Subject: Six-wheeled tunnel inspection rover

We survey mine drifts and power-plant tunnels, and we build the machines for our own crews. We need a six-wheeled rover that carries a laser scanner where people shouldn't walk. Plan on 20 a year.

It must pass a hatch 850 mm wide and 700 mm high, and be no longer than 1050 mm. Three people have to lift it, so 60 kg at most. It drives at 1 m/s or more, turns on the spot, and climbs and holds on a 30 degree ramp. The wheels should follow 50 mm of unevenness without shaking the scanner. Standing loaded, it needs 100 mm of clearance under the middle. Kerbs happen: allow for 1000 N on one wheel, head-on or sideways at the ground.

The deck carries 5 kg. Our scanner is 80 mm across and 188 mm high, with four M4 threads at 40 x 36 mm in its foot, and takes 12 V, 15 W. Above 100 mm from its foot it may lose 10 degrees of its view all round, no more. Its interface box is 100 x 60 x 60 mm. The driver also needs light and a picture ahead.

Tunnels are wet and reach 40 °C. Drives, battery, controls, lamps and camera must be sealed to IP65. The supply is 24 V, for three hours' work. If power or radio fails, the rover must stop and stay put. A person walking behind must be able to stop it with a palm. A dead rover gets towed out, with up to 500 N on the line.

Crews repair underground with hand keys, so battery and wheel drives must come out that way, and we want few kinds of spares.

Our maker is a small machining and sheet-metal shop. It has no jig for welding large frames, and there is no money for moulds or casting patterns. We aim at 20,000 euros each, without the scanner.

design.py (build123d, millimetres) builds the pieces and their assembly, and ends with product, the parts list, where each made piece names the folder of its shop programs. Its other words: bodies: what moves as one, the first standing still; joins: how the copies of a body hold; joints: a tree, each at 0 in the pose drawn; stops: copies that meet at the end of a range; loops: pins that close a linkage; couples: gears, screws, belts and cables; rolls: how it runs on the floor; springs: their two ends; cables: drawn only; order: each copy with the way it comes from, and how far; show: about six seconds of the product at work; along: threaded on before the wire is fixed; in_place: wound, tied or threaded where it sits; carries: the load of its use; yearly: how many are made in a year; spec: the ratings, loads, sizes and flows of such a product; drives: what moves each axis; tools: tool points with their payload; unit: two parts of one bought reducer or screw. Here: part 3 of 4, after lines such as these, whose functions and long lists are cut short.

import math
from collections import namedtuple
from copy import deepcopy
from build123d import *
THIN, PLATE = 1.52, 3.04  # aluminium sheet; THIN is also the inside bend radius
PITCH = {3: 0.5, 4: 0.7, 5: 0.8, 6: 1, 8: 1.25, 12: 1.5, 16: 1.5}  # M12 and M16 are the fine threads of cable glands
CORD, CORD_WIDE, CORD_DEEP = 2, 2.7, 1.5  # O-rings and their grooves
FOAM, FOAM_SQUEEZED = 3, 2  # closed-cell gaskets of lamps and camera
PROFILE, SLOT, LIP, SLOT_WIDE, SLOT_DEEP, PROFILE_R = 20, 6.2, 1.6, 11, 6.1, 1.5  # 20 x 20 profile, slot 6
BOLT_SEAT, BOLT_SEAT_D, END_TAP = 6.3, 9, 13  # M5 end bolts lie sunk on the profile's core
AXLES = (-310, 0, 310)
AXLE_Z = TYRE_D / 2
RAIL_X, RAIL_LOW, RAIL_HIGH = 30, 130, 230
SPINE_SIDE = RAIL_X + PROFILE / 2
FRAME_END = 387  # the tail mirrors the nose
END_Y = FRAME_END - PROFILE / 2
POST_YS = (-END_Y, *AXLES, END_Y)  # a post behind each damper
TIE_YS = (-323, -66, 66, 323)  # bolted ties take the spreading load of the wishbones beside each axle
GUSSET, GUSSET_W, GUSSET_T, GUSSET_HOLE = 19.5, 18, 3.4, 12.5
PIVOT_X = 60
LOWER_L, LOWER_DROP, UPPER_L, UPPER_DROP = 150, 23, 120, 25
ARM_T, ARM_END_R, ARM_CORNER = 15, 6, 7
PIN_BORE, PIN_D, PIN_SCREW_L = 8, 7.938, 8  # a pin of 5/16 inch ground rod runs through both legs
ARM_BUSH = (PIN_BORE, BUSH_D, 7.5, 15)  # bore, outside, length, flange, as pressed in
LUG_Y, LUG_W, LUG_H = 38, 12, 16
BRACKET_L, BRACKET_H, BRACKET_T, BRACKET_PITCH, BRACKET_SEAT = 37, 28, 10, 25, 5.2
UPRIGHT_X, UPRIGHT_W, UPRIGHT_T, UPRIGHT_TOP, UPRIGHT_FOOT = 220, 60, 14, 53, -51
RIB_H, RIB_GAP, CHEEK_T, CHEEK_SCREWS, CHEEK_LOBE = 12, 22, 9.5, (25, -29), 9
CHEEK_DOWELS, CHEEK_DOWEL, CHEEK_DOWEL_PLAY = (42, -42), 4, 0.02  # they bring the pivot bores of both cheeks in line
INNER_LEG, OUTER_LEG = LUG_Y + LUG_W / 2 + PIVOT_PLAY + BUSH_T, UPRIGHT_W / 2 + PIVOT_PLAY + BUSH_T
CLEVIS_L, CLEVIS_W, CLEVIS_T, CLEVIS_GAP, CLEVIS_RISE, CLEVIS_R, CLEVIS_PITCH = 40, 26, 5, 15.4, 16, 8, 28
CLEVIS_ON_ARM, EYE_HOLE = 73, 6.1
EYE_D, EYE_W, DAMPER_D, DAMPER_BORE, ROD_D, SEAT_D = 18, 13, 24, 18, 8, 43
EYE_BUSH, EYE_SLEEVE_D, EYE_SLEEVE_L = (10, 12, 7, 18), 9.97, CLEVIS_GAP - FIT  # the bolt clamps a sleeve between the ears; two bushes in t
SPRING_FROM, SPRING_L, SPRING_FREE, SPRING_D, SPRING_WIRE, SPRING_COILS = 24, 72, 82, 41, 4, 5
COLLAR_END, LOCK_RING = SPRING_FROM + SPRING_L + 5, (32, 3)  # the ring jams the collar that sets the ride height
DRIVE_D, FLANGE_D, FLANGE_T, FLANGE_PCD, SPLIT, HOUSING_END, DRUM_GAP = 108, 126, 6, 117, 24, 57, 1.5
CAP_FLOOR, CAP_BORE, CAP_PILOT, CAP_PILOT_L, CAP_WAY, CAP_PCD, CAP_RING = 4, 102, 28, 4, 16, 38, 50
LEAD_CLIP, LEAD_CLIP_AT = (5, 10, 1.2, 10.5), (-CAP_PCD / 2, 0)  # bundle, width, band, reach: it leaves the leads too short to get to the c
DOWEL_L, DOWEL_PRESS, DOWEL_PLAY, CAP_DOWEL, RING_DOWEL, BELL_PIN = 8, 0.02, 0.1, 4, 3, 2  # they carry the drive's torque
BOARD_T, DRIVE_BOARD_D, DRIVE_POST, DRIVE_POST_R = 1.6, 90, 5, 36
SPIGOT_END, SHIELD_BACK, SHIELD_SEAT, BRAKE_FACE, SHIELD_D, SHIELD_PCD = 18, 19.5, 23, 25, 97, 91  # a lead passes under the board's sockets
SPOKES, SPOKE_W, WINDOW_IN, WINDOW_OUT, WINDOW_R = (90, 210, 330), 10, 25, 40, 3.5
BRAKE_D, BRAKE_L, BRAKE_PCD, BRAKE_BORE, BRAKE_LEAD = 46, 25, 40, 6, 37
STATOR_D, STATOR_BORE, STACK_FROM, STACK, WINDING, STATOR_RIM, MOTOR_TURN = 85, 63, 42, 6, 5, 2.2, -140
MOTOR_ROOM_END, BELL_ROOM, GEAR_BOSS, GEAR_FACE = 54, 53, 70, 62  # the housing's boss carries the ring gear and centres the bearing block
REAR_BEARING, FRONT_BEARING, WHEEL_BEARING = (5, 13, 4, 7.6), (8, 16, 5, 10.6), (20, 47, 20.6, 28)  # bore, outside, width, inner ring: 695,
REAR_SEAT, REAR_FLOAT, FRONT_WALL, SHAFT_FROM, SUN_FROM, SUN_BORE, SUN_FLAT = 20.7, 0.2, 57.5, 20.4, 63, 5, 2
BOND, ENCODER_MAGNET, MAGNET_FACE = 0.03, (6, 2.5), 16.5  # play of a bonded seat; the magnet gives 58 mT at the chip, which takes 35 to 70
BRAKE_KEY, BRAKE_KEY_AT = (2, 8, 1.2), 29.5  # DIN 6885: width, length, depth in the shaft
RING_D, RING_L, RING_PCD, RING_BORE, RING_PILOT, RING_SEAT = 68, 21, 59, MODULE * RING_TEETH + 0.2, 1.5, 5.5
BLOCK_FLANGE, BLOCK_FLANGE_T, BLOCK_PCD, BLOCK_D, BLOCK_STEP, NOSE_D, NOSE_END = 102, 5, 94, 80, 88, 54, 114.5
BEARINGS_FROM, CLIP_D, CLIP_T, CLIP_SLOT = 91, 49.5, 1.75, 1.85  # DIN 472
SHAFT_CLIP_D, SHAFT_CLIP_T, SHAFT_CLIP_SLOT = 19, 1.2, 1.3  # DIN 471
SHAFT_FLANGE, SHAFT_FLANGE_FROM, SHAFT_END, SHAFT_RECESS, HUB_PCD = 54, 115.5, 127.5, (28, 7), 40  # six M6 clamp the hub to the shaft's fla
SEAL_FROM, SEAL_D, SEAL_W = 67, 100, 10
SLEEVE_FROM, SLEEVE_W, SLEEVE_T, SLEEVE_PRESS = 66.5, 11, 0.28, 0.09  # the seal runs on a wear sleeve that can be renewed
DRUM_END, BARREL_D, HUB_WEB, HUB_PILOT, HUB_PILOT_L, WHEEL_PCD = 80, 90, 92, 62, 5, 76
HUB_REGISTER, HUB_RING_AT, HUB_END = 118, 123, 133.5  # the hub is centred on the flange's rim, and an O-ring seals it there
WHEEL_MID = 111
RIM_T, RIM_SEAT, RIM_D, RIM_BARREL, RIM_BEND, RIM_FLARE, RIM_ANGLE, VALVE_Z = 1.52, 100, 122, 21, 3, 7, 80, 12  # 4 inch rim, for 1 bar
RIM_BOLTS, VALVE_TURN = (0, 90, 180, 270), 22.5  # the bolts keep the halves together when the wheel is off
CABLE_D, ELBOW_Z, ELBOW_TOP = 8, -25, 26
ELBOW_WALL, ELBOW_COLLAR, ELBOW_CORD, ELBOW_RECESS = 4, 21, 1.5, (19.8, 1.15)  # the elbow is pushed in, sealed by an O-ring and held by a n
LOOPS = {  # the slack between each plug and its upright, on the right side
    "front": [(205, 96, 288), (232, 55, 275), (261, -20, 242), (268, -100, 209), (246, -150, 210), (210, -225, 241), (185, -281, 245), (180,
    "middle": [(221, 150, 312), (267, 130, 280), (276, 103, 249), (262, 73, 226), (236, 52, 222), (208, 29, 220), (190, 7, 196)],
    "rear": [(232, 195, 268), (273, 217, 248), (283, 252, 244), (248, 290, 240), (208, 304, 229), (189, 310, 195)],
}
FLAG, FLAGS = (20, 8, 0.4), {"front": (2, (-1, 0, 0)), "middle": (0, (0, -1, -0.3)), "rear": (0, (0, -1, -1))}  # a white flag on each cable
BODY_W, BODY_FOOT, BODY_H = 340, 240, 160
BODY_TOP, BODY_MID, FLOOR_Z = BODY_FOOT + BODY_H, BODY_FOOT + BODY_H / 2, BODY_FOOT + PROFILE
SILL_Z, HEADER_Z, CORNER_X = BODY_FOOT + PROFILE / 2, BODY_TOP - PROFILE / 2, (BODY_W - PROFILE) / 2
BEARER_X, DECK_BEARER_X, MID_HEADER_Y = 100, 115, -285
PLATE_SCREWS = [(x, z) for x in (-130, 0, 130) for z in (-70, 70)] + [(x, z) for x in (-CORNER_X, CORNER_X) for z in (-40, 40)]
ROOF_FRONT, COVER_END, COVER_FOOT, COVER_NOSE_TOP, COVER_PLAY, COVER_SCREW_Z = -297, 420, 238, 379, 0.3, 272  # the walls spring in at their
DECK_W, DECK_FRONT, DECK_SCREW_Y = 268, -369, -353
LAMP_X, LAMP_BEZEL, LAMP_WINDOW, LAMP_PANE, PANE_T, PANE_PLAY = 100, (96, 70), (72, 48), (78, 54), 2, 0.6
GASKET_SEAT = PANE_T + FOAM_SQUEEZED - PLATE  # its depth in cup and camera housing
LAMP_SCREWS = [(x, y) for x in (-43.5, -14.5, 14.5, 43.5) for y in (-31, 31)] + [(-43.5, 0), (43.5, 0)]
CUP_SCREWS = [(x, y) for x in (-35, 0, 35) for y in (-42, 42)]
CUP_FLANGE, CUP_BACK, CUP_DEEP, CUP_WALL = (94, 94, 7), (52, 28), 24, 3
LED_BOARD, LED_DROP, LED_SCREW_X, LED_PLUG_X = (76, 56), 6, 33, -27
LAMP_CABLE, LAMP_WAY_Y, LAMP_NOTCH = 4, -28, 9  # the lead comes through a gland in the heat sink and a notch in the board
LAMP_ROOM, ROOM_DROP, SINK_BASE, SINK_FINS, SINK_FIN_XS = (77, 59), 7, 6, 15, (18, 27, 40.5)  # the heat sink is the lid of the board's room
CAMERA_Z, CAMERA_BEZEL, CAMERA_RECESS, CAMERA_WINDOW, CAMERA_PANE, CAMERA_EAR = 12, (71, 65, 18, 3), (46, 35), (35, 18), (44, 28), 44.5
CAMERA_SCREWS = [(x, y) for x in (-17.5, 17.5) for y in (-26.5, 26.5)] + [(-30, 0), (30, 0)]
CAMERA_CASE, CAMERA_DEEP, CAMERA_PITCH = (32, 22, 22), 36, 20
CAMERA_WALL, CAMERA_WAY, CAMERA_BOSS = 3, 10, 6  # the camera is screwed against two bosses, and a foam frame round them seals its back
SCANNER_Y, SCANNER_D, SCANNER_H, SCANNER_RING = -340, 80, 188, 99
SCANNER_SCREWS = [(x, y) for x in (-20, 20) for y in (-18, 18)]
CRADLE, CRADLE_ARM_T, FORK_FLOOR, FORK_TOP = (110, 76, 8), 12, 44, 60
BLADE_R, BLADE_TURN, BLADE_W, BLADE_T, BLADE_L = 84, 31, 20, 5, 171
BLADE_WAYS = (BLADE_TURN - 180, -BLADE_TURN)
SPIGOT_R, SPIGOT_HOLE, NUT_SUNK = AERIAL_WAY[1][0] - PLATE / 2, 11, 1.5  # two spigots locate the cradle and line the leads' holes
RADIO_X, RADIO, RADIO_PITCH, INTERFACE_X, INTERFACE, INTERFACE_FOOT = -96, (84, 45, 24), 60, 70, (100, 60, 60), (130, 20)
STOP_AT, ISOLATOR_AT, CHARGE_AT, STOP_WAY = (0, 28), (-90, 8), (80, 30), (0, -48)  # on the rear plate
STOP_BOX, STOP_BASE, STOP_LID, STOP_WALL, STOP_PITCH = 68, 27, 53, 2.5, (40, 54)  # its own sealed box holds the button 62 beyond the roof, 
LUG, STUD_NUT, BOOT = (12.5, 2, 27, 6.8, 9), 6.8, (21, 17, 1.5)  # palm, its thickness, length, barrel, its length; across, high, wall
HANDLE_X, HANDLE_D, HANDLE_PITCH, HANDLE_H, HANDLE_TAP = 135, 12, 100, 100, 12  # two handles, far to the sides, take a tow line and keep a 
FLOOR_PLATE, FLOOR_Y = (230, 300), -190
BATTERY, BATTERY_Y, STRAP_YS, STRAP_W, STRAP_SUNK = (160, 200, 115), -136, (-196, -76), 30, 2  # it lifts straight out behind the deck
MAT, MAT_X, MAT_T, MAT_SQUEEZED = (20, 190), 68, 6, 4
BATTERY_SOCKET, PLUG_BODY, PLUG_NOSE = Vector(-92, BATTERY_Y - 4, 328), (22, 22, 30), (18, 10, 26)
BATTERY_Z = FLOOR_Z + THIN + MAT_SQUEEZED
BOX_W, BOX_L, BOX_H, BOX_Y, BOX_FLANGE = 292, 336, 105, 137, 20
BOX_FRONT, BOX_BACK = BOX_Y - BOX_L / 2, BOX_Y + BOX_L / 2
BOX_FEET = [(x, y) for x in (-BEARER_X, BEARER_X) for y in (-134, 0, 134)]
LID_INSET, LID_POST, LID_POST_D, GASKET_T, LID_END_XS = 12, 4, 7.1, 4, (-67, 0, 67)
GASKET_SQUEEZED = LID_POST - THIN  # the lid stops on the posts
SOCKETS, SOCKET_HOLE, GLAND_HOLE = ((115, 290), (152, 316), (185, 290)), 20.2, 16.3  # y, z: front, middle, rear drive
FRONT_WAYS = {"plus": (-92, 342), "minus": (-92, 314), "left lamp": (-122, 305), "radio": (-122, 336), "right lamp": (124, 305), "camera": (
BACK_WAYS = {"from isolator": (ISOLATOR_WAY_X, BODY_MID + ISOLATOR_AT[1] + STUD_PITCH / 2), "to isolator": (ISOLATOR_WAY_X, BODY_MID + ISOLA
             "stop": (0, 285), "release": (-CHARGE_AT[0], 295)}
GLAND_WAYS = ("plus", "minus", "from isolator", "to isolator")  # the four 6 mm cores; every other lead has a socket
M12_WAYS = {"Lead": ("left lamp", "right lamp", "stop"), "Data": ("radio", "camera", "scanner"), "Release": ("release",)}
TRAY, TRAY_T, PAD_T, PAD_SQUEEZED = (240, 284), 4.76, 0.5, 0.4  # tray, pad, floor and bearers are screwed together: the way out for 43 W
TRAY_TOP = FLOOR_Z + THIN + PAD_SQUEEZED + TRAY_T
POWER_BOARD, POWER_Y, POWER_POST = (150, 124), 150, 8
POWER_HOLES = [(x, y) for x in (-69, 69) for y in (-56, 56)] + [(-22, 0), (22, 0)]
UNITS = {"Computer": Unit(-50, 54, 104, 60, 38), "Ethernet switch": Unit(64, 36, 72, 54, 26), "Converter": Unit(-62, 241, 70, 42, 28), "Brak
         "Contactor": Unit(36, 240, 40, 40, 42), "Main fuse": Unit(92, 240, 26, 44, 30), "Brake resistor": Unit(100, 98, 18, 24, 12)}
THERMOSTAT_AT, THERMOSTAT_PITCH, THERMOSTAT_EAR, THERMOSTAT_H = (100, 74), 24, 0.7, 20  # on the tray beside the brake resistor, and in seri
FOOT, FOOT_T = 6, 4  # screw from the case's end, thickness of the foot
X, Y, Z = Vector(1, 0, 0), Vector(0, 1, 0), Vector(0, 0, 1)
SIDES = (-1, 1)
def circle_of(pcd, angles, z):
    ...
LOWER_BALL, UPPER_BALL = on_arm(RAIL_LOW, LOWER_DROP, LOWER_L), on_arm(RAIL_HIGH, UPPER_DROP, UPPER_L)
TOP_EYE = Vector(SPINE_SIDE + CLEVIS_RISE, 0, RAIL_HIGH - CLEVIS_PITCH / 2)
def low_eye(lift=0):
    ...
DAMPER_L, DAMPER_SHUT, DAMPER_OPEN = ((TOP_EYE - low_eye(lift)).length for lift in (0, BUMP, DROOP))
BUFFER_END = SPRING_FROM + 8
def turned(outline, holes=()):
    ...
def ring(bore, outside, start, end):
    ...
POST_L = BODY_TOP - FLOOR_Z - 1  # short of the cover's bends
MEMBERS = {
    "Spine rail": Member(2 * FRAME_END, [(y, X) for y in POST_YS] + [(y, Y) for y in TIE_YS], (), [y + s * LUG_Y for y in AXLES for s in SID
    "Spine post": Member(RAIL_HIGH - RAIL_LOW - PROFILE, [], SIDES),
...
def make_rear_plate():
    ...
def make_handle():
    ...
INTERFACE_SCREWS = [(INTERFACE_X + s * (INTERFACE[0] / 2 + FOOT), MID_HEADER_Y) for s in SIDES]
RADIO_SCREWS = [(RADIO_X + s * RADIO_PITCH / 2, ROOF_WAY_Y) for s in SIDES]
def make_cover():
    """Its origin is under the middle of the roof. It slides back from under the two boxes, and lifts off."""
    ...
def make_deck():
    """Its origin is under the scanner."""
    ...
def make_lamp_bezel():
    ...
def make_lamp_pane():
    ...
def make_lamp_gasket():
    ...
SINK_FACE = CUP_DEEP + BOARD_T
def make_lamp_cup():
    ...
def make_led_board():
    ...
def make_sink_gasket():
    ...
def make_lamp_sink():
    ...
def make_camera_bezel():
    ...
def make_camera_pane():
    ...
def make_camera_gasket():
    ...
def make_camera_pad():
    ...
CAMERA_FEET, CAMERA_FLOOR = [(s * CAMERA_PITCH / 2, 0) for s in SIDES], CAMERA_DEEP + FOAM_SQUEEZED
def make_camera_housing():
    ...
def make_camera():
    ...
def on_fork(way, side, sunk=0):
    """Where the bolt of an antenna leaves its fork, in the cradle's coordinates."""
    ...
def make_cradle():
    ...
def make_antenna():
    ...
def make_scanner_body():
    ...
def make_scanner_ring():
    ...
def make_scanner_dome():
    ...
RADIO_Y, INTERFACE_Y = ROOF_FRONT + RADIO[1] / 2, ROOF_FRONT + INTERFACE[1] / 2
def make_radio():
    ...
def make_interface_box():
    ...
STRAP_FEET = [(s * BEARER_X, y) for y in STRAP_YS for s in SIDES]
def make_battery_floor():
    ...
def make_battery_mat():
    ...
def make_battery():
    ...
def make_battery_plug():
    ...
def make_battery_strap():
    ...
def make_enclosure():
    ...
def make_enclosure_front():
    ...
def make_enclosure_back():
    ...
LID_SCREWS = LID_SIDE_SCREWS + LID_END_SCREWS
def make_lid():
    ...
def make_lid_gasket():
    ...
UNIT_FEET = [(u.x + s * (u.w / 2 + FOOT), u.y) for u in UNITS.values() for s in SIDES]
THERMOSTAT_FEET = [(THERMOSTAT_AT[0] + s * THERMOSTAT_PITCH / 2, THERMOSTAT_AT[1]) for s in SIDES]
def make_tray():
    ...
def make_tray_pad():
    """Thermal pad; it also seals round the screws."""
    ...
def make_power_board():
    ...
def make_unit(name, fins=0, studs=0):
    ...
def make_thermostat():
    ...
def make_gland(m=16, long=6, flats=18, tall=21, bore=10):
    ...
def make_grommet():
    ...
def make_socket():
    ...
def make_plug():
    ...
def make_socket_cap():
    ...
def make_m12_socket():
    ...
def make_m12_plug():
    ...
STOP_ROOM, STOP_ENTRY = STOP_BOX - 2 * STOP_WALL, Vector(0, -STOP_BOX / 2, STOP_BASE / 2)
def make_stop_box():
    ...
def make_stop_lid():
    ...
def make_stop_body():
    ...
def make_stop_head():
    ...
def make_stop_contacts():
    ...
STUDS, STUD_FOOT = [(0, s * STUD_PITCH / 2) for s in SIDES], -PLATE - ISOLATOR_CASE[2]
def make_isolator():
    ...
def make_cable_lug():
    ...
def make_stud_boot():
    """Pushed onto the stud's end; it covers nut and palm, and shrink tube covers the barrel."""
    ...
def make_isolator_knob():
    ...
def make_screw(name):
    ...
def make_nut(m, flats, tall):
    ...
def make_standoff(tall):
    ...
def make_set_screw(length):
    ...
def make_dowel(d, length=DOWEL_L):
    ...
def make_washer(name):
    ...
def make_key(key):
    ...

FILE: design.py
def make_o_ring(bore, cord=CORD):
    with BuildPart() as part:
        Torus((bore + cord) / 2, cord / 2)
    return part.part


def make_inner_ring(bearing):
    return ring(bearing[0], bearing[3], 0, bearing[2])


def make_outer_ring(bearing):
    bore, outside, wide, inner = bearing
    land = outside - (inner - bore)
    return turned([(inner + 0.1, 0.3), (land, 0.3), (land, 0), (outside, 0), (outside, wide), (land, wide), (land, wide - 0.3), (inner + 0.1, wide - 0.3)])


WASHER_SIZES = {"M3": (3.2, 7, 0.5), "M4": (4.3, 9, 0.8), "M5": (5.3, 10, 1)}
WASHERS = {"Cover": "ISO7089 M5", "Enclosure": "NYLON M5", "Lid": "NYLON M4", "Sink": "NYLON M3", "Stop": "NYLON M4"}  # nylon seals a screw's hole
SCREWS = {  # each one that goes into a metal thread without a lock nut gets medium threadlocker
    "End bolt": "ISO4762 M5x25", "Sill bolt": "ISO4762 M5x45", "Gusset screw": "ISO7380 M4x8", "Plate screw": "ISO7380 M5x8", "Cover screw": "ISO7380 M5x8", "Deck screw": "ISO7380 M5x8",
    "Strap screw": "ISO7380 M5x8", "Enclosure screw": "ISO7380 M5x12", "Interface screw": "ISO7380 M5x12", "Radio screw": "ISO7380 M4x10", "Lid screw": "ISO7380 M4x6",
    "Handle screw": "ISO4762 M6x12", "Stop screw": "ISO7380 M4x8", "Thermostat screw": "ISO7380 M3x5", "Unit screw": "ISO4762 M4x8", "Power board screw": "ISO7380 M3x6", "Lamp bezel screw": "ISO7380 M3x6",
    "Lamp cup screw": "ISO10642 M3x10", "Sink screw": "ISO4762 M3x12", "Camera bezel screw": "ISO7380 M3x6", "Camera housing screw": "ISO7380 M5x12", "Camera screw": "ISO7380 M3x10",
    "Scanner screw": "ISO7380 M4x16", "Antenna screw": "ISO7380 M4x16", "Bracket screw": "ISO4762 M5x10", "Top clevis screw": "ISO7380 M5x10", "Low clevis screw": "ISO7380 M5x16",
    "Top damper bolt": "ISO4762 M6x35", "Low damper bolt": "ISO4762 M6x35", "Cheek screw": "ISO7380 M5x16", "Cap screw": "ISO7380 M5x12", "Flange screw": "ISO7380 M4x16",
    "Shield screw": "ISO7380 M3x8", "Brake screw": "ISO7380 M3x30", "Drive board screw": "ISO7380 M3x12", "Ring screw": "ISO4762 M3x20", "Block screw": "ISO4762 M4x12",
    "Lead clip screw": "ISO7380 M4x6", "Hub screw": "ISO7380 M6x12", "Wheel screw": "ISO4762 M8x12", "Rim screw": "ISO7380 M5x10",
}


# ================================================================ where each copy stands
def on(point, z, x=None):
    return Plane(point, x_dir=x, z_dir=z).location


def in_slot(point, out, along):
    """A slot nut under the point of a profile's face."""
    return on(Vector(point) - out * LIP, out, along)


def spots(base, points, z, flip=False):
    return [base * Location((p[0], p[1], z), (180 * flip, 0, 0)) for p in points]


CORNERS = {f"{row} {side}": Location((0, y, 0), (0, 0, turn)) for side, turn in (("right", 0), ("left", 180)) for row, y in zip(("front", "middle", "rear"), AXLES)}
DRIVE = on((UPRIGHT_X, 0, AXLE_Z), X, Y)
LOWER, UPPER = Location((PIVOT_X, 0, RAIL_LOW), (0, LOWER_DROP, 0)), Location((PIVOT_X, 0, RAIL_HIGH), (0, UPPER_DROP, 0))
DAMPER = on(low_eye(), TOP_EYE - low_eye(), Y.cross(TOP_EYE - low_eye()))
TOP_CLEVIS, LOW_CLEVIS = on((SPINE_SIDE, 0, TOP_EYE.Z), X, -Z), LOWER * Pos(CLEVIS_ON_ARM, 0, ARM_T / 2)
BRACKETS = [on((SPINE_SIDE, s * LUG_Y, z), X, -Z) for z in (RAIL_LOW, RAIL_HIGH) for s in SIDES]
MOTOR, WHEEL = DRIVE * Rot(0, 0, MOTOR_TURN), DRIVE * Pos(0, 0, WHEEL_MID)
DRIVE_BOARD_BACK = SHIELD_BACK - DRIVE_POST - BOARD_T
RING_MID = CORD_DEEP / 2


def station(z):
    return [DRIVE * Pos(0, 0, z)]


def round_drive(pcd, angles, z, flip=False):
    return spots(DRIVE, circle_of(pcd, angles, 0), z, flip)


def bushes(arm, length):
    return [arm * on((x, s * leg, 0), -Y * s) for s in SIDES for x, leg in ((0, INNER_LEG), (length, OUTER_LEG))]


def clevis_screws(clevis):
    return spots(clevis, [(s * CLEVIS_PITCH / 2, 0) for s in SIDES], CLEVIS_T)


def clevis_pin(clevis, side):
    return [clevis * on((0, side * CLEVIS_W / 2, CLEVIS_RISE), Y * side)]


def eye_sleeve(clevis):
    return [clevis * on((0, -EYE_SLEEVE_L / 2, CLEVIS_RISE), Y)]


def eye_bushes(along):
    return [DAMPER * on((0, s * EYE_W / 2, along), Y * s) for s in SIDES]


IN_CORNER = {  # body: piece: places, for a right-hand corner whose axle lies at y = 0
    "frame": {
        "Pivot bracket": BRACKETS,
        "Bracket nut": [b * in_slot((0, s * BRACKET_PITCH / 2, 0), Z, -Y * s) for b in BRACKETS for s in SIDES],
        "Bracket screw": [p for b in BRACKETS for p in spots(b, [(0, s * BRACKET_PITCH / 2) for s in SIDES], BRACKET_T - BRACKET_SEAT)],
        "Inner pin": [on((PIVOT_X, 0, z), Y) for z in (RAIL_LOW, RAIL_HIGH)], "Inner set screw": [on((PIVOT_X + PIN_D / 2 + 4, -LUG_Y, z), X) for z in (RAIL_LOW, RAIL_HIGH)],
        "Inner pivot screw": [on((PIVOT_X, s * INNER_PIN, z), Y * s) for z in (RAIL_LOW, RAIL_HIGH) for s in SIDES],
        "Top clevis": [TOP_CLEVIS], "Top clevis screw": clevis_screws(TOP_CLEVIS),
        "Top clevis nut": [in_slot((SPINE_SIDE, 0, RAIL_HIGH), X, Y), in_slot((SPINE_SIDE, 0, RAIL_HIGH - CLEVIS_PITCH), X, Z)],
        "Top damper bolt": clevis_pin(TOP_CLEVIS, -1), "Top damper nut": clevis_pin(TOP_CLEVIS, 1), "Top damper sleeve": eye_sleeve(TOP_CLEVIS)},
    "lower arm": {
        "Lower arm": [LOWER], "Lower bush": bushes(LOWER, LOWER_L), "Low clevis": [LOW_CLEVIS], "Low clevis screw": clevis_screws(LOW_CLEVIS),
        "Low damper bolt": clevis_pin(LOW_CLEVIS, -1), "Low damper nut": clevis_pin(LOW_CLEVIS, 1), "Low damper sleeve": eye_sleeve(LOW_CLEVIS)},
    "upper arm": {"Upper arm": [UPPER], "Upper bush": bushes(UPPER, UPPER_L)},
    "damper": {"Damper body": [DAMPER], "Damper collar": [DAMPER], "Damper lock ring": [DAMPER], "Spring": [DAMPER * Pos(0, 0, SPRING_FROM)], "Top damper bush": eye_bushes(DAMPER_L)},
    "damper rod": {"Damper rod": [DAMPER], "Damper buffer": [DAMPER], "Low damper bush": eye_bushes(0)},

    "upright": {
        "Upright": [DRIVE], "Elbow gland": [DRIVE], "Elbow O-ring": station(-UPRIGHT_T - ELBOW_RECESS[1] / 2), "Elbow nut": station(ELBOW_WALL - UPRIGHT_T),
        "Cheek": [on((UPRIGHT_X, -TONGUE_W / 2, AXLE_Z), -Y, X)], "Mirrored cheek": [on((UPRIGHT_X, UPRIGHT_W / 2, AXLE_Z), -Y, X)],
        "Cheek dowel": [DRIVE * on(seat.at + seat.along * DOWEL_L / 2, -seat.along) for seat in RIB_SEATS],
        "Cheek screw": [on((UPRIGHT_X + CHEEK_SCREW_AT, s * UPRIGHT_W / 2, AXLE_Z + z), Y * s) for s in SIDES for z in CHEEK_SCREWS],
        "Outer pin": [on(p, Y) for p in (LOWER_BALL, UPPER_BALL)],
        "Outer set screw": [on(p + (0, (CHEEK_T - UPRIGHT_W) / 2, s * (PIN_D / 2 + 5)), Z * s) for p, s in zip((LOWER_BALL, UPPER_BALL), SIDES)],
        "Outer pivot screw": [on(p + Y * s * OUTER_PIN, Y * s) for p in (LOWER_BALL, UPPER_BALL) for s in SIDES],
        "Cap dowel": spots(DRIVE, [CAP_DOWEL_AT], -CAP_DOWEL_IN), "Ring dowel": spots(DRIVE, RING_DOWELS, GEAR_FACE - DOWEL_L / 2),
        "Cap O-ring": station(-RING_MID), "Drive cap": [DRIVE], "Cap screw": round_drive(CAP_PCD, CORNERWISE, CAP_FLOOR),
        "Lead clip": spots(DRIVE, [LEAD_CLIP_AT], CAP_FLOOR), "Lead clip screw": spots(DRIVE, [LEAD_CLIP_AT], CAP_FLOOR + 2 * LEAD_CLIP[2]),
        "Flange O-ring": station(SPLIT - RING_MID), "Motor housing": [DRIVE], "Flange screw": round_drive(FLANGE_PCD, SIXFOLD, SPLIT - FLANGE_T, True),
        "Stator stack": [MOTOR], "Stator windings": [MOTOR], "Hall board": [MOTOR],
        "Front bearing outer": station(FRONT_WALL), "Rear bearing outer": station(REAR_SEAT),
        "Brake shield": [DRIVE], "Shield screw": round_drive(SHIELD_PCD, SPOKES, SHIELD_BACK, True),
        "Brake body": [DRIVE], "Brake screw": round_drive(BRAKE_PCD, SPOKES, BRAKE_FACE + BRAKE_L),
        "Drive board post": round_drive(2 * DRIVE_POST_R, SPOKES, SHIELD_BACK, True), "Drive board": station(DRIVE_BOARD_BACK),
        "Drive board screw": round_drive(2 * DRIVE_POST_R, SPOKES, DRIVE_BOARD_BACK, True),
        "Ring gear": [DRIVE], "Ring screw": round_drive(RING_PCD, CORNERWISE, GEAR_FACE + RING_L - RING_SEAT),
        "Block O-ring": station(HOUSING_END + RING_MID), "Bearing block": [DRIVE], "Block screw": round_drive(BLOCK_PCD, SIXFOLD, HOUSING_END + BLOCK_FLANGE_T),
        "Wear sleeve": station(SLEEVE_FROM), "Wheel bearing outer": station(BEARINGS_FROM), "Circlip": station(BEARINGS_FROM - CLIP_T)},
    "rotor": {
        "Rotor shaft": [DRIVE], "Bell pin": [DRIVE * on(BELL_PIN_TIP - X * BELL_PIN_L, X)], "Rotor bell": [DRIVE], "Magnet rotor": [DRIVE], "Brake disc": [DRIVE],
        "Brake key": [DRIVE * on((0, BRAKE_BORE / 2 - BRAKE_KEY[2], BRAKE_KEY_AT), Y, Z)],
        "Front bearing inner": station(FRONT_WALL), "Rear bearing inner": station(REAR_SEAT), "Magnet holder": [DRIVE], "Encoder magnet": station(MAGNET_FACE), "Sun gear": [DRIVE]},
    "carrier": {"First carrier": [DRIVE]},
    "wheel": {
        "Second carrier": [DRIVE], "Output shaft": [DRIVE], "Wheel bearing inner": station(BEARINGS_FROM),
        "Shaft circlip": station(BEARINGS_FROM - SHAFT_CLIP_T), "Hub O-ring": station(HUB_RING_AT), "Hub dowel": spots(DRIVE, [HUB_DOWEL_AT], SHAFT_END - DOWEL_L / 2),
        "Hub": [DRIVE], "Hub seal": station(SEAL_FROM), "Hub screw": round_drive(HUB_PCD, SIXFOLD, HUB_END),
        "Rim screw": round_drive(WHEEL_PCD, RIM_BOLTS, WHEEL_MID + RIM_T), "Rim nut": round_drive(WHEEL_PCD, RIM_BOLTS, HUB_FACE, True),
        "Rim half": [WHEEL * Rot(180, 0, 0), WHEEL], "Tyre": [WHEEL], "Inner tube": [WHEEL * Rot(0, 0, VALVE_TURN)], "Wheel screw": round_drive(WHEEL_PCD, CORNERWISE, WHEEL_MID + RIM_T)},
}
PER_CORNER = {piece: places for pieces in IN_CORNER.values() for piece, places in pieces.items()}

SPINE_MID = (RAIL_LOW + RAIL_HIGH) / 2
LEVELS = ((RAIL_LOW, -Z), (RAIL_HIGH, Z))
FRONT, REAR = on((0, -FRAME_END, BODY_MID), -Y, X), on((0, FRAME_END, BODY_MID), Y, -X)
LAMP_SEATS, CAMERA = spots(FRONT, LAMPS, 0), FRONT * Pos(0, CAMERA_Z)
DECK, BOX = Pos(0, SCANNER_Y, BODY_TOP), Pos(0, BOX_Y, FLOOR_Z)
SCANNER, POWER, GROUND = DECK * Pos(0, 0, PLATE + CRADLE[2]), Pos(0, POWER_Y, TRAY_TOP), Location()
BLADES = [DECK * Rot(0, 0, way) * Pos(BLADE_R, 0, PLATE + FORK_FLOOR) for way in BLADE_WAYS]
GUSSETS = [on((s * (RAIL_X - PROFILE / 2), e * END_Y, z - out.Z * PROFILE / 2), -out, -X * s) for e in SIDES for s in SIDES for z, out in LEVELS]
WALL_SOCKETS = [on((s * BOX_W / 2, y, z), X * s) for s in (1, -1) for y, z in SOCKETS]
END_WAYS = {**{name: on((x, BOX_FRONT, z), -Y, X) for name, (x, z) in FRONT_WAYS.items()}, **{name: on((x, BOX_BACK, z), Y, X) for name, (x, z) in BACK_WAYS.items()}}
STOP, ISOLATOR, CHARGE = (REAR * Pos(*at, PLATE) for at in (STOP_AT, ISOLATOR_AT, CHARGE_AT))
LUGS, STOP_GLAND = spots(ISOLATOR, STUDS, STUD_FOOT, True), STOP * on(STOP_ENTRY, -Y, X)
COVER_SPOTS = [(Vector(s * BODY_W / 2, e * END_Y, COVER_SCREW_Z), X * s) for e in SIDES for s in SIDES]
DECK_SPOTS = [(s * DECK_BEARER_X, DECK_SCREW_Y) for s in SIDES]
DECK_TOP = BODY_TOP + PLATE
SUNK, FOAM_GIVES = PROFILE / 2 - BOLT_SEAT, (FOAM - FOAM_SQUEEZED) / 2  # soft pieces stand at their free size


def behind(places, wall):
    return [p * Location((0, 0, -wall), (180, 0, 0)) for p in places]


def bolt(centre, out):
    return on(Vector(centre) + out * SUNK, out)


END_BOLTS = {
    "posts below": [bolt((s * RAIL_X, y, RAIL_LOW), -Z) for y in POST_YS for s in SIDES],
    "posts above": [bolt((s * RAIL_X, y, RAIL_HIGH), Z) for y in AXLES if y for s in SIDES],
    "corner posts": [bolt((s * CORNER_X, e * END_Y, SILL_Z), -Z) for e in SIDES for s in SIDES],
    **{("ties", s): [bolt((s * RAIL_X, y, z), X * s) for y in TIE_YS for z, _ in LEVELS] for s in SIDES},
    **{("floor tie", s): [bolt((s * BEARER_X, 0, SILL_Z), X * s)] for s in SIDES},
    **{("header", s): [bolt((s * CORNER_X, MID_HEADER_Y, HEADER_Z), X * s)] for s in SIDES},
    **{("bearers", e): [bolt((s * BEARER_X, e * END_Y, SILL_Z), Y * e) for s in SIDES] for e in SIDES},
    **{("side rails", e): [bolt((s * CORNER_X, e * END_Y, HEADER_Z), Y * e) for s in SIDES] for e in SIDES},
    **{("deck", e): [bolt((s * DECK_BEARER_X, y, HEADER_Z), Y * e) for s in SIDES] for e, y in ((-1, -END_Y), (1, MID_HEADER_Y))},
}
ON_FRAME = {
    "Spine rail": [on((s * RAIL_X, 0, z), out.cross(X * s), out) for z, out in LEVELS for s in SIDES],
    "Spine post": [Pos(s * RAIL_X, y, SPINE_MID) for y in POST_YS for s in SIDES],
    "Spine tie": [on((0, y, z), X, Y) for y in (-END_Y, *TIE_YS, END_Y) for z, _ in LEVELS],
    "Gusset": GUSSETS,
    "Gusset screw": [g * on(a * GUSSET_HOLE + b * GUSSET_T, b) for g in GUSSETS for a, b in ((Z, X), (X, Z))],
    "Gusset nut": [g * in_slot(a * GUSSET_HOLE, b, a) for g in GUSSETS for a, b in ((Z, X), (X, Z))],
    "Sill": [on((0, e * END_Y, SILL_Z), -X * e, Z) for e in SIDES],
    "Floor bearer": [on((s * BEARER_X, 0, SILL_Z), Y, X * s) for s in SIDES],
    "Floor tie": [on((0, 0, SILL_Z), X, Z)],
    "Corner post": [on((s * CORNER_X, e * END_Y, FLOOR_Z + POST_L / 2), Z, Y * e) for e in SIDES for s in SIDES],
    "Side rail": [on((s * CORNER_X, 0, HEADER_Z), Y, X * s) for s in SIDES],
    "Header": [on((0, y, HEADER_Z), X, Y * e) for y, e in ((-END_Y, -1), (MID_HEADER_Y, 1), (END_Y, 1))],
    "Deck bearer": [on((s * DECK_BEARER_X, (MID_HEADER_Y - END_Y) / 2, HEADER_Z), Y, X) for s in SIDES],
    "End bolt": [p for places in END_BOLTS.values() for p in places],
    "Sill bolt": [bolt((s * RAIL_X, y, SILL_Z), Z) for y in (-END_Y, 0, END_Y) for s in SIDES],
    "Front plate": [FRONT], "Rear plate": [REAR],
    "Plate screw": [p for end in (FRONT, REAR) for p in spots(end, PLATE_SCREWS, PLATE)],
    "Plate nut": [end * in_slot((x, y, 0), Z, Y if abs(x) == CORNER_X else X) for end in (FRONT, REAR) for x, y in PLATE_SCREWS],
    "Cover": [Pos(0, 0, BODY_TOP)],
    "Cover screw": [on(p + out * (COVER_PLAY + THIN), out) for p, out in COVER_SPOTS], "Cover nut": [in_slot(p, out, Z) for p, out in COVER_SPOTS],
    "Deck": [DECK], "Deck screw": spots(GROUND, DECK_SPOTS, DECK_TOP), "Deck nut": [in_slot((*p, BODY_TOP), Z, Y) for p in DECK_SPOTS],
    "Cradle": [DECK * Pos(0, 0, PLATE)], "Scanner body": [SCANNER], "Scanner ring": [SCANNER], "Scanner dome": [SCANNER], "Scanner screw": spots(DECK, SCANNER_SCREWS, 0, True),
    "Antenna": BLADES,
    "Antenna screw": [DECK * Pos(0, 0, PLATE) * on_fork(way, -s) for way, s in zip(BLADE_WAYS, SIDES)],
    "Antenna nut": [DECK * Pos(0, 0, PLATE) * on_fork(way, s, NUT_SUNK) for way, s in zip(BLADE_WAYS, SIDES)],
    "Radio": [Pos(RADIO_X, RADIO_Y, DECK_TOP)], "Radio screw": spots(GROUND, RADIO_SCREWS, BODY_TOP, True),
    "Interface box": [Pos(INTERFACE_X, INTERFACE_Y, DECK_TOP)], "Interface screw": spots(GROUND, INTERFACE_SCREWS, DECK_TOP + FOOT_T),
    "Interface nut": [in_slot((*p, BODY_TOP), Z, -X) for p in INTERFACE_SCREWS],
    "Lamp bezel": spots(FRONT, LAMPS, PLATE), "Lamp pane": spots(FRONT, LAMPS, PLATE - PANE_T), "Lamp gasket": spots(FRONT, LAMPS, -GASKET_SEAT - FOAM_GIVES), "Lamp cup": LAMP_SEATS,
    "Lamp gland": spots(FRONT, [(x, LAMP_WAY_Y) for x, _ in LAMPS], -SINK_FACE - SINK_BASE, True),
    "Lamp bezel screw": [p for seat in LAMP_SEATS for p in spots(seat, LAMP_SCREWS, 2 * PLATE)], "Lamp cup screw": [p for seat in LAMP_SEATS for p in spots(seat, CUP_SCREWS, PLATE)],
    "Cup insert": [p for seat in LAMP_SEATS for p in spots(seat, CUP_SCREWS, 0) + spots(seat, [(s * LED_SCREW_X, 0) for s in SIDES], -CUP_DEEP, True)],
    "Camera insert": spots(CAMERA, [(s * CAMERA_EAR, 0) for s in SIDES], 0),
    "LED board": spots(FRONT, LAMPS, -SINK_FACE), "Lamp sink": [seat * Pos(0, -ROOM_DROP, -SINK_FACE) for seat in LAMP_SEATS],
    "Sink gasket": [seat * Pos(0, -ROOM_DROP, -SINK_FACE - FOAM_GIVES) for seat in LAMP_SEATS],
    "Sink screw": [p for seat in LAMP_SEATS for p in spots(seat, [(s * LED_SCREW_X, 0) for s in SIDES], -SINK_FACE - SINK_BASE, True)],
    "Camera bezel": [CAMERA * Pos(0, 0, PLATE)], "Camera pane": [CAMERA * Pos(0, 0, PLATE - PANE_T)], "Camera gasket": [CAMERA * Pos(0, 0, -GASKET_SEAT - FOAM_GIVES)],
    "Camera housing": [CAMERA], "Camera": [CAMERA * Pos(0, 0, -CAMERA_DEEP)], "Camera bezel screw": spots(CAMERA, CAMERA_SCREWS, PLATE + CAMERA_BEZEL[3]),
    "Camera housing screw": spots(CAMERA, [(s * CAMERA_EAR, 0) for s in SIDES], PLATE), "Camera screw": spots(CAMERA, CAMERA_FEET, -CAMERA_FLOOR - CAMERA_WALL, True),
    "Camera pad": [CAMERA * Pos(0, 0, -CAMERA_FLOOR - FOAM_GIVES)],
    "Stop box": [STOP], "Stop lid": [STOP], "Stop button": [STOP], "Stop head": [STOP], "Stop contacts": [STOP], "Stop screw": spots(STOP, STOP_SCREWS, STOP_WALL),
    "Stop gland": [STOP_GLAND], "Stop gland nut": behind([STOP_GLAND], STOP_WALL), "Stop grommet": spots(REAR, [STOP_WAY], 0),
    "Cable lug": LUGS, "Stud nut": [lug * Pos(0, 0, LUG[1]) for lug in LUGS], "Stud boot": LUGS,
    "Isolator": [ISOLATOR], "Isolator knob": [ISOLATOR], "Isolator nut": [ISOLATOR], "Charge socket": [CHARGE], "Charge socket nut": behind([CHARGE], PLATE), "Charge cap": [CHARGE],
    "Handle": spots(REAR, [(s * HANDLE_X, 0) for s in SIDES], PLATE), "Handle screw": spots(REAR, HANDLE_SCREWS, 0, True),
    "Battery floor": [Pos(0, FLOOR_Y, FLOOR_Z)], "Battery mat": [Pos(s * MAT_X, BATTERY_Y, FLOOR_Z + THIN + (MAT_SQUEEZED - MAT_T) / 2) for s in SIDES],
    "Battery": [Pos(0, BATTERY_Y, BATTERY_Z)], "Battery plug": [Pos(BATTERY_SOCKET)],
    "Battery strap": [Pos(0, y, FLOOR_Z + THIN) for y in STRAP_YS], "Strap screw": spots(GROUND, STRAP_FEET, FLOOR_Z + 2 * THIN), "Strap nut": [in_slot((*p, FLOOR_Z), Z, Y) for p in STRAP_FEET],
    "Enclosure": [BOX], "Enclosure front": [BOX * Pos(0, -BOX_L / 2)], "Enclosure back": [BOX * Rot(0, 0, 180) * Pos(0, -BOX_L / 2)],
    "Enclosure screw": spots(BOX, BOX_FEET, TRAY_TOP - FLOOR_Z), "Enclosure nut": [BOX * in_slot((*p, 0), Z, Y) for p in BOX_FEET], "Lid post": spots(BOX, LID_SCREWS, BOX_H - THIN),
    "Lid gasket": [BOX * Pos(0, 0, BOX_H + (GASKET_SQUEEZED - GASKET_T) / 2)], "Lid": [BOX * Pos(0, 0, BOX_H + GASKET_SQUEEZED)], "Lid screw": spots(BOX, LID_SCREWS, BOX_H + GASKET_SQUEEZED + THIN),
    "Drive socket": WALL_SOCKETS, "Drive socket nut": behind(WALL_SOCKETS, THIN), "Drive plug": WALL_SOCKETS,
    "Gland": [END_WAYS[name] for name in GLAND_WAYS], "Gland nut": behind(END_WAYS.values(), THIN),
    **{f"{kind} {half}": [END_WAYS[name] for name in names] for kind, names in M12_WAYS.items() for half in ("socket", "plug")},
    "Tray pad": [BOX * Pos(0, 0, THIN + (PAD_SQUEEZED - PAD_T) / 2)], "Tray": [BOX * Pos(0, 0, THIN + PAD_SQUEEZED)],
    **{name: [Pos(u.x, u.y, TRAY_TOP)] for name, u in UNITS.items()}, "Unit screw": spots(GROUND, UNIT_FEET, TRAY_TOP + FOOT_T),
    "Thermostat": spots(GROUND, [THERMOSTAT_AT], TRAY_TOP), "Thermostat screw": spots(GROUND, THERMOSTAT_FEET, TRAY_TOP + THERMOSTAT_EAR),
    "Power board post": spots(POWER, POWER_HOLES, 0), "Power board": [POWER * Pos(0, 0, POWER_POST)], "Power board screw": spots(POWER, POWER_HOLES, POWER_POST + BOARD_T),
}
for held, washer in WASHERS.items():  # a washer takes the screw's seat, and lifts it
    ON_FRAME[f"{held} washer"] = ON_FRAME[f"{held} screw"]
    ON_FRAME[f"{held} screw"] = [p * Pos(0, 0, WASHER_SIZES[washer[-2:]][2]) for p in ON_FRAME[f"{held} washer"]]


def loop_of(corner):
    """The points of a grey cable, from its plug to its elbow."""
    row, side = corner.split()
    s, (y, z) = (1 if side == "right" else -1), SOCKETS[list(LOOPS).index(row)]
    return [Vector(s * a, b, c) for a, b, c in [(BOX_W / 2 + 24, y, z), *LOOPS[row]]] + [(CORNERS[corner] * DRIVE * Pos(0, ELBOW_TOP, ELBOW_Z)).position]


def heading(a, b, c):
    return ((c - b).normalized() + (b - a).normalized()).normalized()


def flag_of(corner):
    k, (x, y, z) = FLAGS[corner.split()[0]]
    a, b, c = loop_of(corner)[k:k + 3]
    along, stands = heading(a, b, c), Vector(math.copysign(1, b.X) * x, y, z)
    return on(b, along, stands - along * stands.dot(along))


PLACES = {**ON_FRAME, **{piece: [corner * p for corner in CORNERS.values() for p in places] for piece, places in PER_CORNER.items()}, "Cable flag": [flag_of(corner) for corner in CORNERS]}


def fit(name, piece=None):
    piece = piece or make_screw(name)
    return [place * piece for place in PLACES[name]]


if __name__ == "__main__":
    slot_nut, clevis, bush, pivot_screw, lock_nut, socket = make_slot_nut(5), make_damper_clevis(), make_bush(*ARM_BUSH), make_pivot_screw(), make_nut(6, 10, 7), make_socket()
    gland_nut, m12_socket, m12_plug, eye_bush, sleeve = make_nut(16, 19, 2.8), make_m12_socket(), make_m12_plug(), make_bush(*EYE_BUSH), make_damper_sleeve()
    assembly = Compound(children=[
        *fit("Spine rail", make_member("Spine rail")),  # Spine rail
        *fit("Spine post", make_member("Spine post")),  # Spine post
        *fit("Spine tie", make_member("Spine tie")),  # Spine tie
        *fit("Gusset", make_gusset()),  # Gusset
        *fit("Gusset screw"),  # Gusset screw
        *fit("Gusset nut", make_slot_nut(4)),  # Gusset nut
        *fit("Sill", make_member("Sill")),  # Sill
        *fit("Floor bearer", make_member("Floor bearer")),  # Floor bearer
        *fit("Floor tie", make_member("Floor tie")),  # Floor tie
        *fit("Corner post", make_member("Corner post")),  # Corner post
        *fit("Side rail", make_member("Side rail")),  # Side rail
        *fit("Header", make_member("Header")),  # Header
        *fit("Deck bearer", make_member("Deck bearer")),  # Deck bearer
        *fit("End bolt"),  # End bolt
        *fit("Sill bolt"),  # Sill bolt
        *fit("Front plate", make_front_plate()),  # Front plate
        *fit("Rear plate", make_rear_plate()),  # Rear plate
        *fit("Plate screw"),  # Plate screw
        *fit("Plate nut", slot_nut),  # Plate nut
        *fit("Cover", make_cover()),  # Cover
        *fit("Cover washer", make_washer("Cover")),  # Cover washer
        *fit("Cover screw"),  # Cover screw
        *fit("Cover nut", slot_nut),  # Cover nut
        *fit("Deck", make_deck()),  # Deck
        *fit("Deck screw"),  # Deck screw
        *fit("Deck nut", slot_nut),  # Deck nut
        *fit("Cradle", make_cradle()),  # Cradle
        *fit("Scanner body", make_scanner_body()),  # Scanner body
        *fit("Scanner ring", make_scanner_ring()),  # Scanner ring
        *fit("Scanner dome", make_scanner_dome()),  # Scanner dome
        *fit("Scanner screw"),  # Scanner screw
        *fit("Antenna", make_antenna()),  # Antenna
        *fit("Antenna screw"),  # Antenna screw
        *fit("Antenna nut", make_nut(4, 7, 5)),  # Antenna nut
        *fit("Radio", make_radio()),  # Radio
        *fit("Radio screw"),  # Radio screw
        *fit("Interface box", make_interface_box()),  # Interface box
        *fit("Interface screw"),  # Interface screw
        *fit("Interface nut", slot_nut),  # Interface nut
        *fit("Lamp bezel", make_lamp_bezel()),  # Lamp bezel
        *fit("Lamp pane", make_lamp_pane()),  # Lamp pane
        *fit("Lamp gasket", make_lamp_gasket()),  # Lamp gasket
        *fit("Lamp cup", make_lamp_cup()),  # Lamp cup
        *fit("Lamp bezel screw"),  # Lamp bezel screw
        *fit("Lamp cup screw"),  # Lamp cup screw
        *fit("Cup insert", ring(3, 4, -5, 0)),  # Cup insert
        *fit("Camera insert", ring(5, 6, -8, 0)),  # Camera insert
        *fit("LED board", make_led_board()),  # LED board
        *fit("Sink gasket", make_sink_gasket()),  # Sink gasket
        *fit("Lamp sink", make_lamp_sink()),  # Lamp sink
        *fit("Lamp gland", make_gland(12, SINK_BASE - 1, 14, 19, 6.5)),  # Lamp gland
        *fit("Sink washer", make_washer("Sink")),  # Sink washer
        *fit("Sink screw"),  # Sink screw
        *fit("Camera bezel", make_camera_bezel()),  # Camera bezel
        *fit("Camera pane", make_camera_pane()),  # Camera pane
        *fit("Camera gasket", make_camera_gasket()),  # Camera gasket
        *fit("Camera housing", make_camera_housing()),  # Camera housing
        *fit("Camera pad", make_camera_pad()),  # Camera pad
        *fit("Camera", make_camera()),  # Camera
        *fit("Camera bezel screw"),  # Camera bezel screw
        *fit("Camera housing screw"),  # Camera housing screw
        *fit("Camera screw"),  # Camera screw
        *fit("Stop box", make_stop_box()),  # Stop box
        *fit("Stop washer", make_washer("Stop")),  # Stop washer
        *fit("Stop screw"),  # Stop screw
        *fit("Stop gland", make_gland()),  # Stop gland
        *fit("Stop gland nut", gland_nut),  # Stop gland nut
        *fit("Stop grommet", make_grommet()),  # Stop grommet
        *fit("Stop lid", make_stop_lid()),  # Stop lid
        *fit("Stop button", make_stop_body()),  # Stop button
        *fit("Stop head", make_stop_head()),  # Stop head
        *fit("Stop contacts", make_stop_contacts()),  # Stop contacts
        *fit("Isolator", make_isolator()),  # Isolator
        *fit("Isolator knob", make_isolator_knob()),  # Isolator knob
        *fit("Isolator nut", make_nut(22, 27, 6)),  # Isolator nut
        *fit("Cable lug", make_cable_lug()),  # Cable lug
        *fit("Stud nut", make_nut(8, 13, STUD_NUT)),  # Stud nut
        *fit("Stud boot", make_stud_boot()),  # Stud boot
        *fit("Charge socket", socket),  # Charge socket
        *fit("Charge socket nut", make_nut(20, 23, 3)),  # Charge socket nut
        *fit("Charge cap", make_socket_cap()),  # Charge cap
        *fit("Handle", make_handle()),  # Handle
        *fit("Handle screw"),  # Handle screw
        *fit("Battery floor", make_battery_floor()),  # Battery floor
        *fit("Battery mat", make_battery_mat()),  # Battery mat
        *fit("Battery", make_battery()),  # Battery
        *fit("Battery plug", make_battery_plug()),  # Battery plug
        *fit("Battery strap", make_battery_strap()),  # Battery strap
        *fit("Strap screw"),  # Strap screw
        *fit("Strap nut", slot_nut),  # Strap nut
        *fit("Enclosure", make_enclosure()),  # Enclosure
        *fit("Enclosure front", make_enclosure_front()),  # Enclosure front
        *fit("Enclosure back", make_enclosure_back()),  # Enclosure back
        *fit("Enclosure washer", make_washer("Enclosure")),  # Enclosure washer
        *fit("Enclosure screw"),  # Enclosure screw
        *fit("Enclosure nut", slot_nut),  # Enclosure nut
        *fit("Lid post", ring(4, LID_POST_D, 0, LID_POST)),  # Lid post
        *fit("Lid gasket", make_lid_gasket()),  # Lid gasket
        *fit("Lid", make_lid()),  # Lid
        *fit("Lid washer", make_washer("Lid")),  # Lid washer
        *fit("Lid screw"),  # Lid screw
        *fit("Drive socket", socket),  # Drive socket
        *fit("Drive socket nut", make_nut(20, 23, 3)),  # Drive socket nut
        *fit("Drive plug", make_plug()),  # Drive plug
        *fit("Gland", make_gland()),  # Gland
        *fit("Gland nut", gland_nut),  # Gland nut
        *fit("Lead socket", m12_socket),  # Lead socket
        *fit("Lead plug", m12_plug),  # Lead plug
        *fit("Data socket", m12_socket),  # Data socket
        *fit("Data plug", m12_plug),  # Data plug
        *fit("Release socket", m12_socket),  # Release socket
        *fit("Release plug", m12_plug),  # Release plug
        *fit("Tray pad", make_tray_pad()),  # Tray pad
        *fit("Tray", make_tray()),  # Tray
        *fit("Computer", make_unit("Computer", fins=11)),  # Computer
        *fit("Ethernet switch", make_unit("Ethernet switch")),  # Ethernet switch
        *fit("Converter", make_unit("Converter", fins=7)),  # Converter
        *fit("Brake converter", make_unit("Brake converter")),  # Brake converter
        *fit("Contactor", make_unit("Contactor", studs=20)),  # Contactor
        *fit("Main fuse", make_unit("Main fuse", studs=30)),  # Main fuse
        *fit("Brake resistor", make_unit("Brake resistor")),  # Brake resistor
        *fit("Unit screw"),  # Unit screw
        *fit("Thermostat", make_thermostat()),  # Thermostat
        *fit("Thermostat screw"),  # Thermostat screw
        *fit("Power board post", make_standoff(POWER_POST)),  # Power board post
        *fit("Power board", make_power_board()),  # Power board
        *fit("Power board screw"),  # Power board screw

        *fit("Pivot bracket", make_pivot_bracket()),  # Pivot bracket
        *fit("Bracket nut", slot_nut),  # Bracket nut
        *fit("Bracket screw"),  # Bracket screw
        *fit("Inner pin", make_pivot_pin(INNER_PIN)),  # Inner pin
        *fit("Inner set screw", make_set_screw(4)),  # Inner set screw
        *fit("Inner pivot screw", pivot_screw),  # Inner pivot screw
        *fit("Top clevis", clevis),  # Top clevis
        *fit("Top clevis screw"),  # Top clevis screw
        *fit("Top clevis nut", slot_nut),  # Top clevis nut
        *fit("Top damper bolt"),  # Top damper bolt
        *fit("Top damper nut", lock_nut),  # Top damper nut
        *fit("Top damper sleeve", sleeve),  # Top damper sleeve
        *fit("Top damper bush", eye_bush),  # Top damper bush
        *fit("Lower arm", make_lower_arm()),  # Lower arm
        *fit("Lower bush", bush),  # Lower bush
        *fit("Low clevis", clevis),  # Low clevis
        *fit("Low clevis screw"),  # Low clevis screw
        *fit("Low damper bolt"),  # Low damper bolt
        *fit("Low damper nut", lock_nut),  # Low damper nut
        *fit("Low damper sleeve", sleeve),  # Low damper sleeve
        *fit("Low damper bush", eye_bush),  # Low damper bush
        *fit("Upper arm", make_upper_arm()),  # Upper arm
        *fit("Upper bush", bush),  # Upper bush
        *fit("Damper body", make_damper_body()),  # Damper body
        *fit("Damper collar", make_damper_collar()),  # Damper collar
        *fit("Damper lock ring", ring(DAMPER_D, LOCK_RING[0], COLLAR_END, COLLAR_END + LOCK_RING[1])),  # Damper lock ring
        *fit("Spring", make_spring()),  # Spring
        *fit("Damper rod", make_damper_rod()),  # Damper rod
        *fit("Damper buffer", ring(ROD_D, 20, SPRING_FROM + 2, BUFFER_END)),  # Damper buffer
        *fit("Upright", make_upright()),  # Upright
        *fit("Elbow gland", make_elbow_gland()),  # Elbow gland
        *fit("Elbow O-ring", make_o_ring(16, ELBOW_CORD)),  # Elbow O-ring
        *fit("Elbow nut", gland_nut),  # Elbow nut
        *fit("Cable flag", make_cable_flag()),  # Cable flag
        *fit("Cheek dowel", make_dowel(CHEEK_DOWEL)),  # Cheek dowel
        *fit("Cheek", make_cheek()),  # Cheek
        *fit("Mirrored cheek", make_mirrored_cheek()),  # Mirrored cheek
        *fit("Cheek screw"),  # Cheek screw
        *fit("Outer pin", make_pivot_pin(OUTER_PIN)),  # Outer pin
        *fit("Outer set screw", make_set_screw(5)),  # Outer set screw
        *fit("Outer pivot screw", pivot_screw),  # Outer pivot screw
        *fit("Cap dowel", make_dowel(CAP_DOWEL)),  # Cap dowel
        *fit("Cap O-ring", make_o_ring(CAP_RING)),  # Cap O-ring
        *fit("Drive cap", make_drive_cap()),  # Drive cap
        *fit("Cap screw"),  # Cap screw
        *fit("Lead clip", make_lead_clip()),  # Lead clip
        *fit("Lead clip screw"),  # Lead clip screw
        *fit("Flange O-ring", make_o_ring(CAP_BORE)),  # Flange O-ring
        *fit("Motor housing", make_motor_housing()),  # Motor housing
        *fit("Flange screw"),  # Flange screw
        *fit("Stator stack", make_stator_stack()),  # Stator stack
        *fit("Stator windings", make_stator_windings()),  # Stator windings
        *fit("Hall board", make_hall_board()),  # Hall board
        *fit("Front bearing outer", make_outer_ring(FRONT_BEARING)),  # Front bearing outer
        *fit("Rear bearing outer", make_outer_ring(REAR_BEARING)),  # Rear bearing outer
        *fit("Brake shield", make_brake_shield()),  # Brake shield
        *fit("Shield screw"),  # Shield screw
        *fit("Brake body", make_brake_body()),  # Brake body
        *fit("Brake screw"),  # Brake screw
        *fit("Drive board post", ring(3.2, 6, 0, DRIVE_POST)),  # Drive board post
        *fit("Drive board", make_drive_board()),  # Drive board
        *fit("Drive board screw"),  # Drive board screw
        *fit("Ring dowel", make_dowel(RING_DOWEL)),  # Ring dowel
        *fit("Ring gear", make_ring_gear()),  # Ring gear
        *fit("Ring screw"),  # Ring screw
        *fit("Block O-ring", make_o_ring(GEAR_BOSS)),  # Block O-ring
        *fit("Bearing block", make_bearing_block()),  # Bearing block
        *fit("Block screw"),  # Block screw
        *fit("Wear sleeve", ring(BLOCK_D - SLEEVE_PRESS, BLOCK_D + 2 * SLEEVE_T, 0, SLEEVE_W)),  # Wear sleeve
        *fit("Wheel bearing outer", make_outer_ring(WHEEL_BEARING)),  # Wheel bearing outer
        *fit("Circlip", make_circlip()),  # Circlip
        *fit("Rotor shaft", make_rotor_shaft()),  # Rotor shaft
        *fit("Bell pin", make_dowel(BELL_PIN, BELL_PIN_L)),  # Bell pin
        *fit("Rotor bell", make_rotor_bell()),  # Rotor bell
        *fit("Magnet rotor", make_magnet_rotor()),  # Magnet rotor
        *fit("Brake disc", make_brake_disc()),  # Brake disc
        *fit("Brake key", make_key(BRAKE_KEY)),  # Brake key
        *fit("Front bearing inner", make_inner_ring(FRONT_BEARING)),  # Front bearing inner
        *fit("Rear bearing inner", make_inner_ring(REAR_BEARING)),  # Rear bearing inner
        *fit("Magnet holder", make_magnet_holder()),  # Magnet holder
        *fit("Encoder magnet", ring(0, ENCODER_MAGNET[0], 0, ENCODER_MAGNET[1])),  # Encoder magnet
        *fit("Sun gear", make_sun_gear()),  # Sun gear
        *fit("First carrier", make_first_carrier()),  # First carrier
        *fit("Second carrier", make_second_carrier()),  # Second carrier
        *fit("Output shaft", make_output_shaft()),  # Output shaft
        *fit("Wheel bearing inner", make_inner_ring(WHEEL_BEARING)),  # Wheel bearing inner
        *fit("Shaft circlip", make_shaft_circlip()),  # Shaft circlip
        *fit("Hub dowel", make_dowel(CAP_DOWEL)),  # Hub dowel
        *fit("Hub", make_hub()),  # Hub
        *fit("Hub seal", make_shaft_seal()),  # Hub seal
        *fit("Hub O-ring", make_o_ring(HUB_RING)),  # Hub O-ring
        *fit("Hub screw"),  # Hub screw
        *fit("Rim half", make_rim_half()),  # Rim half
        *fit("Rim screw"),  # Rim screw
        *fit("Rim nut", make_nut(5, 8, 6.2)),  # Rim nut
        *fit("Tyre", make_tyre()),  # Tyre
        *fit("Inner tube", make_inner_tube()),  # Inner tube
        *fit("Wheel screw"),  # Wheel screw
    ])


# ================================================================ the product
def copies(*names):
    return [f"{name}-{n}" for name in names for n in range(1, len(PLACES[name]) + 1)]


def place_of(copy):
    name, n = copy.rsplit("-", 1)
    return PLACES[name][int(n) - 1]


def where(name, test):
    return [c for c in copies(name) if test(place_of(c).position)]


def of(corner, *names):
    """The copies that belong to one wheel station."""
    k = list(CORNERS).index(corner)
    return [f"{name}-{k * len(PER_CORNER[name]) + n}" for name in names for n in range(1, len(PER_CORNER[name]) + 1)]


def xyz(v):
    return [round(a, 4) + 0 for a in v]


def spot(place, *point):
    return xyz((place * Pos(*point)).position)


def way(place, v):
    return Vector(spot(place, *v)) - place.position


# ---------------------------------------------------------------- pieces
BAR, SHEET, EXTRUDED, SHAFT_STEEL, SPONGE = "aluminium 6061-T6", "aluminium 5052-H32", "aluminium 6063-T6", "alloy steel 42CrMo4", "foam"  # the foam is closed-cell EPDM
MADE = {
    (EXTRUDED, "aluminium"): [*MEMBERS, "Lamp sink"],
    (BAR, "aluminium"): ["Pivot bracket", "Top clevis", "Low clevis", "Lower arm", "Upper arm", "Upright", "Cheek", "Mirrored cheek", "Drive cap", "Motor housing", "Rotor bell", "Hub"],
    (BAR, "black anodised aluminium"): ["Bearing block"],
    (SHAFT_STEEL, "steel"): ["Rotor shaft", "Output shaft"], ("steel C45", "steel"): ["Brake shield"], ("brass C360", "brass"): ["Magnet holder"],
    ("stainless steel 420", "stainless steel"): ["Inner pin", "Outer pin"], ("stainless steel 303", "stainless steel"): ["Top damper sleeve", "Low damper sleeve"],
    ("steel DC01", "#f04a12 paint"): ["Rim half"], ("spring steel", "zinc steel"): ["Spring"],
    (SHEET, "aluminium"): ["Front plate", "Rear plate", "Deck", "Tray", "Battery floor", "Battery strap"], (SHEET, "polished aluminium"): ["Cover"],
    (SHEET, "black paint"): ["Enclosure", "Enclosure front", "Enclosure back", "Lid", "Lamp bezel"],
    ("acrylic", "clear"): ["Lamp pane", "Camera pane"], (SPONGE, "black rubber"): ["Lamp gasket", "Sink gasket", "Camera gasket", "Camera pad", "Lid gasket", "Battery mat"], ("silicone", "grey rubber"): ["Tray pad"],
    ("PA12", "white plastic"): ["Lamp cup"], ("PA12", "black plastic"): ["Camera bezel", "Camera housing", "Cradle"],
    ("FR4", "green plastic"): ["Drive board", "Power board"], ("FR4", "white plastic"): ["LED board"],
}
SHARED = {"Top clevis": "damper_clevis", "Low clevis": "damper_clevis", "Top damper sleeve": "damper_sleeve", "Low damper sleeve": "damper_sleeve"}


def thread(male, d, start, end, pitch=None, at=((0, 0),)):
    return [{"male": male, "d": d, "pitch": pitch or PITCH[d], "from": [*p, start], "to": [*p, end]} for p in at]


def bought(name, material, finish, grams, threads=None, **more):
    return {"bought": name, "material": material, "finish": finish, "grams": grams, **({"threads": threads} if threads else {}), **more}


MOTOR_NAME = "frameless torque motor 85 x 6, bore 51, 24 V, 0.45 N m, 3000 rpm, Hall sensors"
BRAKE_NAME = "power-off holding brake 24 V 7 W, 0.5 N m, 46 across, 25 long, for a 6 shaft"
GEAR_NAME = "planetary reducer set 68 x 21, two stages, 36 to 1, 15 N m rated, 30 peak, ring with a register 52 H7 x 2"
WHEEL_BEARING_NAME = "double-row angular contact ball bearing 3204-2RS, 20 x 47 x 20.6, 12.9 kN static"
DAMPER_NAME = "oil damper for a coil-over spring, 24 body, 25 stroke, eyes 12 H7 x 13"
TYRE_NAME = "pneumatic tyre 3.00-4 with inner tube, 260 x 79, 150 kg"
SCANNER_NAME = "laser scanner module Leica BLK ARC, 80 x 188, 12 V 15 W"
STOP_NAME = "emergency stop station 68 x 68, 40 mm head, 2 NC, twist release, IP65"
ISOLATOR_NAME = "battery isolator switch 48 V 100 A, M22 neck, M8 studs, sealed"
SLOT_NUT = bought("T-slot nut with sprung ball for profile 20, slot 6, M5, steel", "steel", "zinc steel", 2.2, thread(False, 5, 1.3, -3.1))
PIVOT_SCREW = bought("flanged button head screw ISO 7380-2 M5 x 8, stainless", "stainless steel 304", "stainless steel", 2.3, thread(True, 5, 0, -PIN_SCREW_L))
BUSH = bought("flanged plain bush 8 x 10 x 7.5, flange 15, plastic", "filled pa6 with solid lubricant", "dark grey plastic", 0.45)
DAMPER_BUSH = bought("flanged plain bush 10 x 12 x 7, flange 18, plastic", "filled pa6 with solid lubricant", "dark grey plastic", 0.56)
SOCKET_THREADS = thread(True, 20, 0, -9, 1) + thread(True, 20, 2, 10, 1)
GLAND_NUT = bought("gland lock nut M16 x 1.5", "brass", "nickel", 2, thread(False, 16, 0, 2.8))
M12_CODES = {"Lead": "A, 4 pins", "Data": "D, 4 pins", "Release": "B, 5 pins"}
SOCKET_NUT = bought("panel nut M20 x 1", "brass", "nickel", 3, thread(False, 20, 0, 3, 1))
GLAND = bought("brass cable gland M16 x 1.5, cable 5 to 9 mm, IP68", "brass", "nickel", 25, thread(True, 16, 0, -6))
BOUGHT = {
    **{name: {"bought": size, "finish": "stainless steel"} for name, size in SCREWS.items()},
    **{f"{name} nut": SLOT_NUT for name in ("Plate", "Cover", "Deck", "Interface", "Strap", "Enclosure", "Top clevis", "Bracket")},
    "Gusset nut": bought("T-slot nut with sprung ball for profile 20, slot 6, M4, steel", "steel", "zinc steel", 2.4, thread(False, 4, 1.3, -3.1)),
    "Gusset": bought("corner gusset 20 x 20 for profile 20, die-cast aluminium", "aluminium", "aluminium", 6),
    "Top damper nut": {"bought": "ISO7040 M6"}, "Low damper nut": {"bought": "ISO7040 M6"}, "Antenna nut": {"bought": "ISO10511 M4"}, "Rim nut": {"bought": "ISO7040 M5"},
    **{f"{name} washer": {"bought": size} for name, size in WASHERS.items()}, "Lid post": {"bought": f"STANDOFF M4x{LID_POST}"},
    "Inner set screw": {"bought": "ISO4026 M4x4"}, "Outer set screw": {"bought": "ISO4026 M4x5"}, "Stud nut": {"bought": "ISO4032 M8"},
    "Cap dowel": {"bought": f"ISO2338 {CAP_DOWEL}x{DOWEL_L}"}, "Ring dowel": {"bought": f"ISO2338 {RING_DOWEL}x{DOWEL_L}"}, "Bell pin": {"bought": f"ISO2338 {BELL_PIN}x{BELL_PIN_L}"},
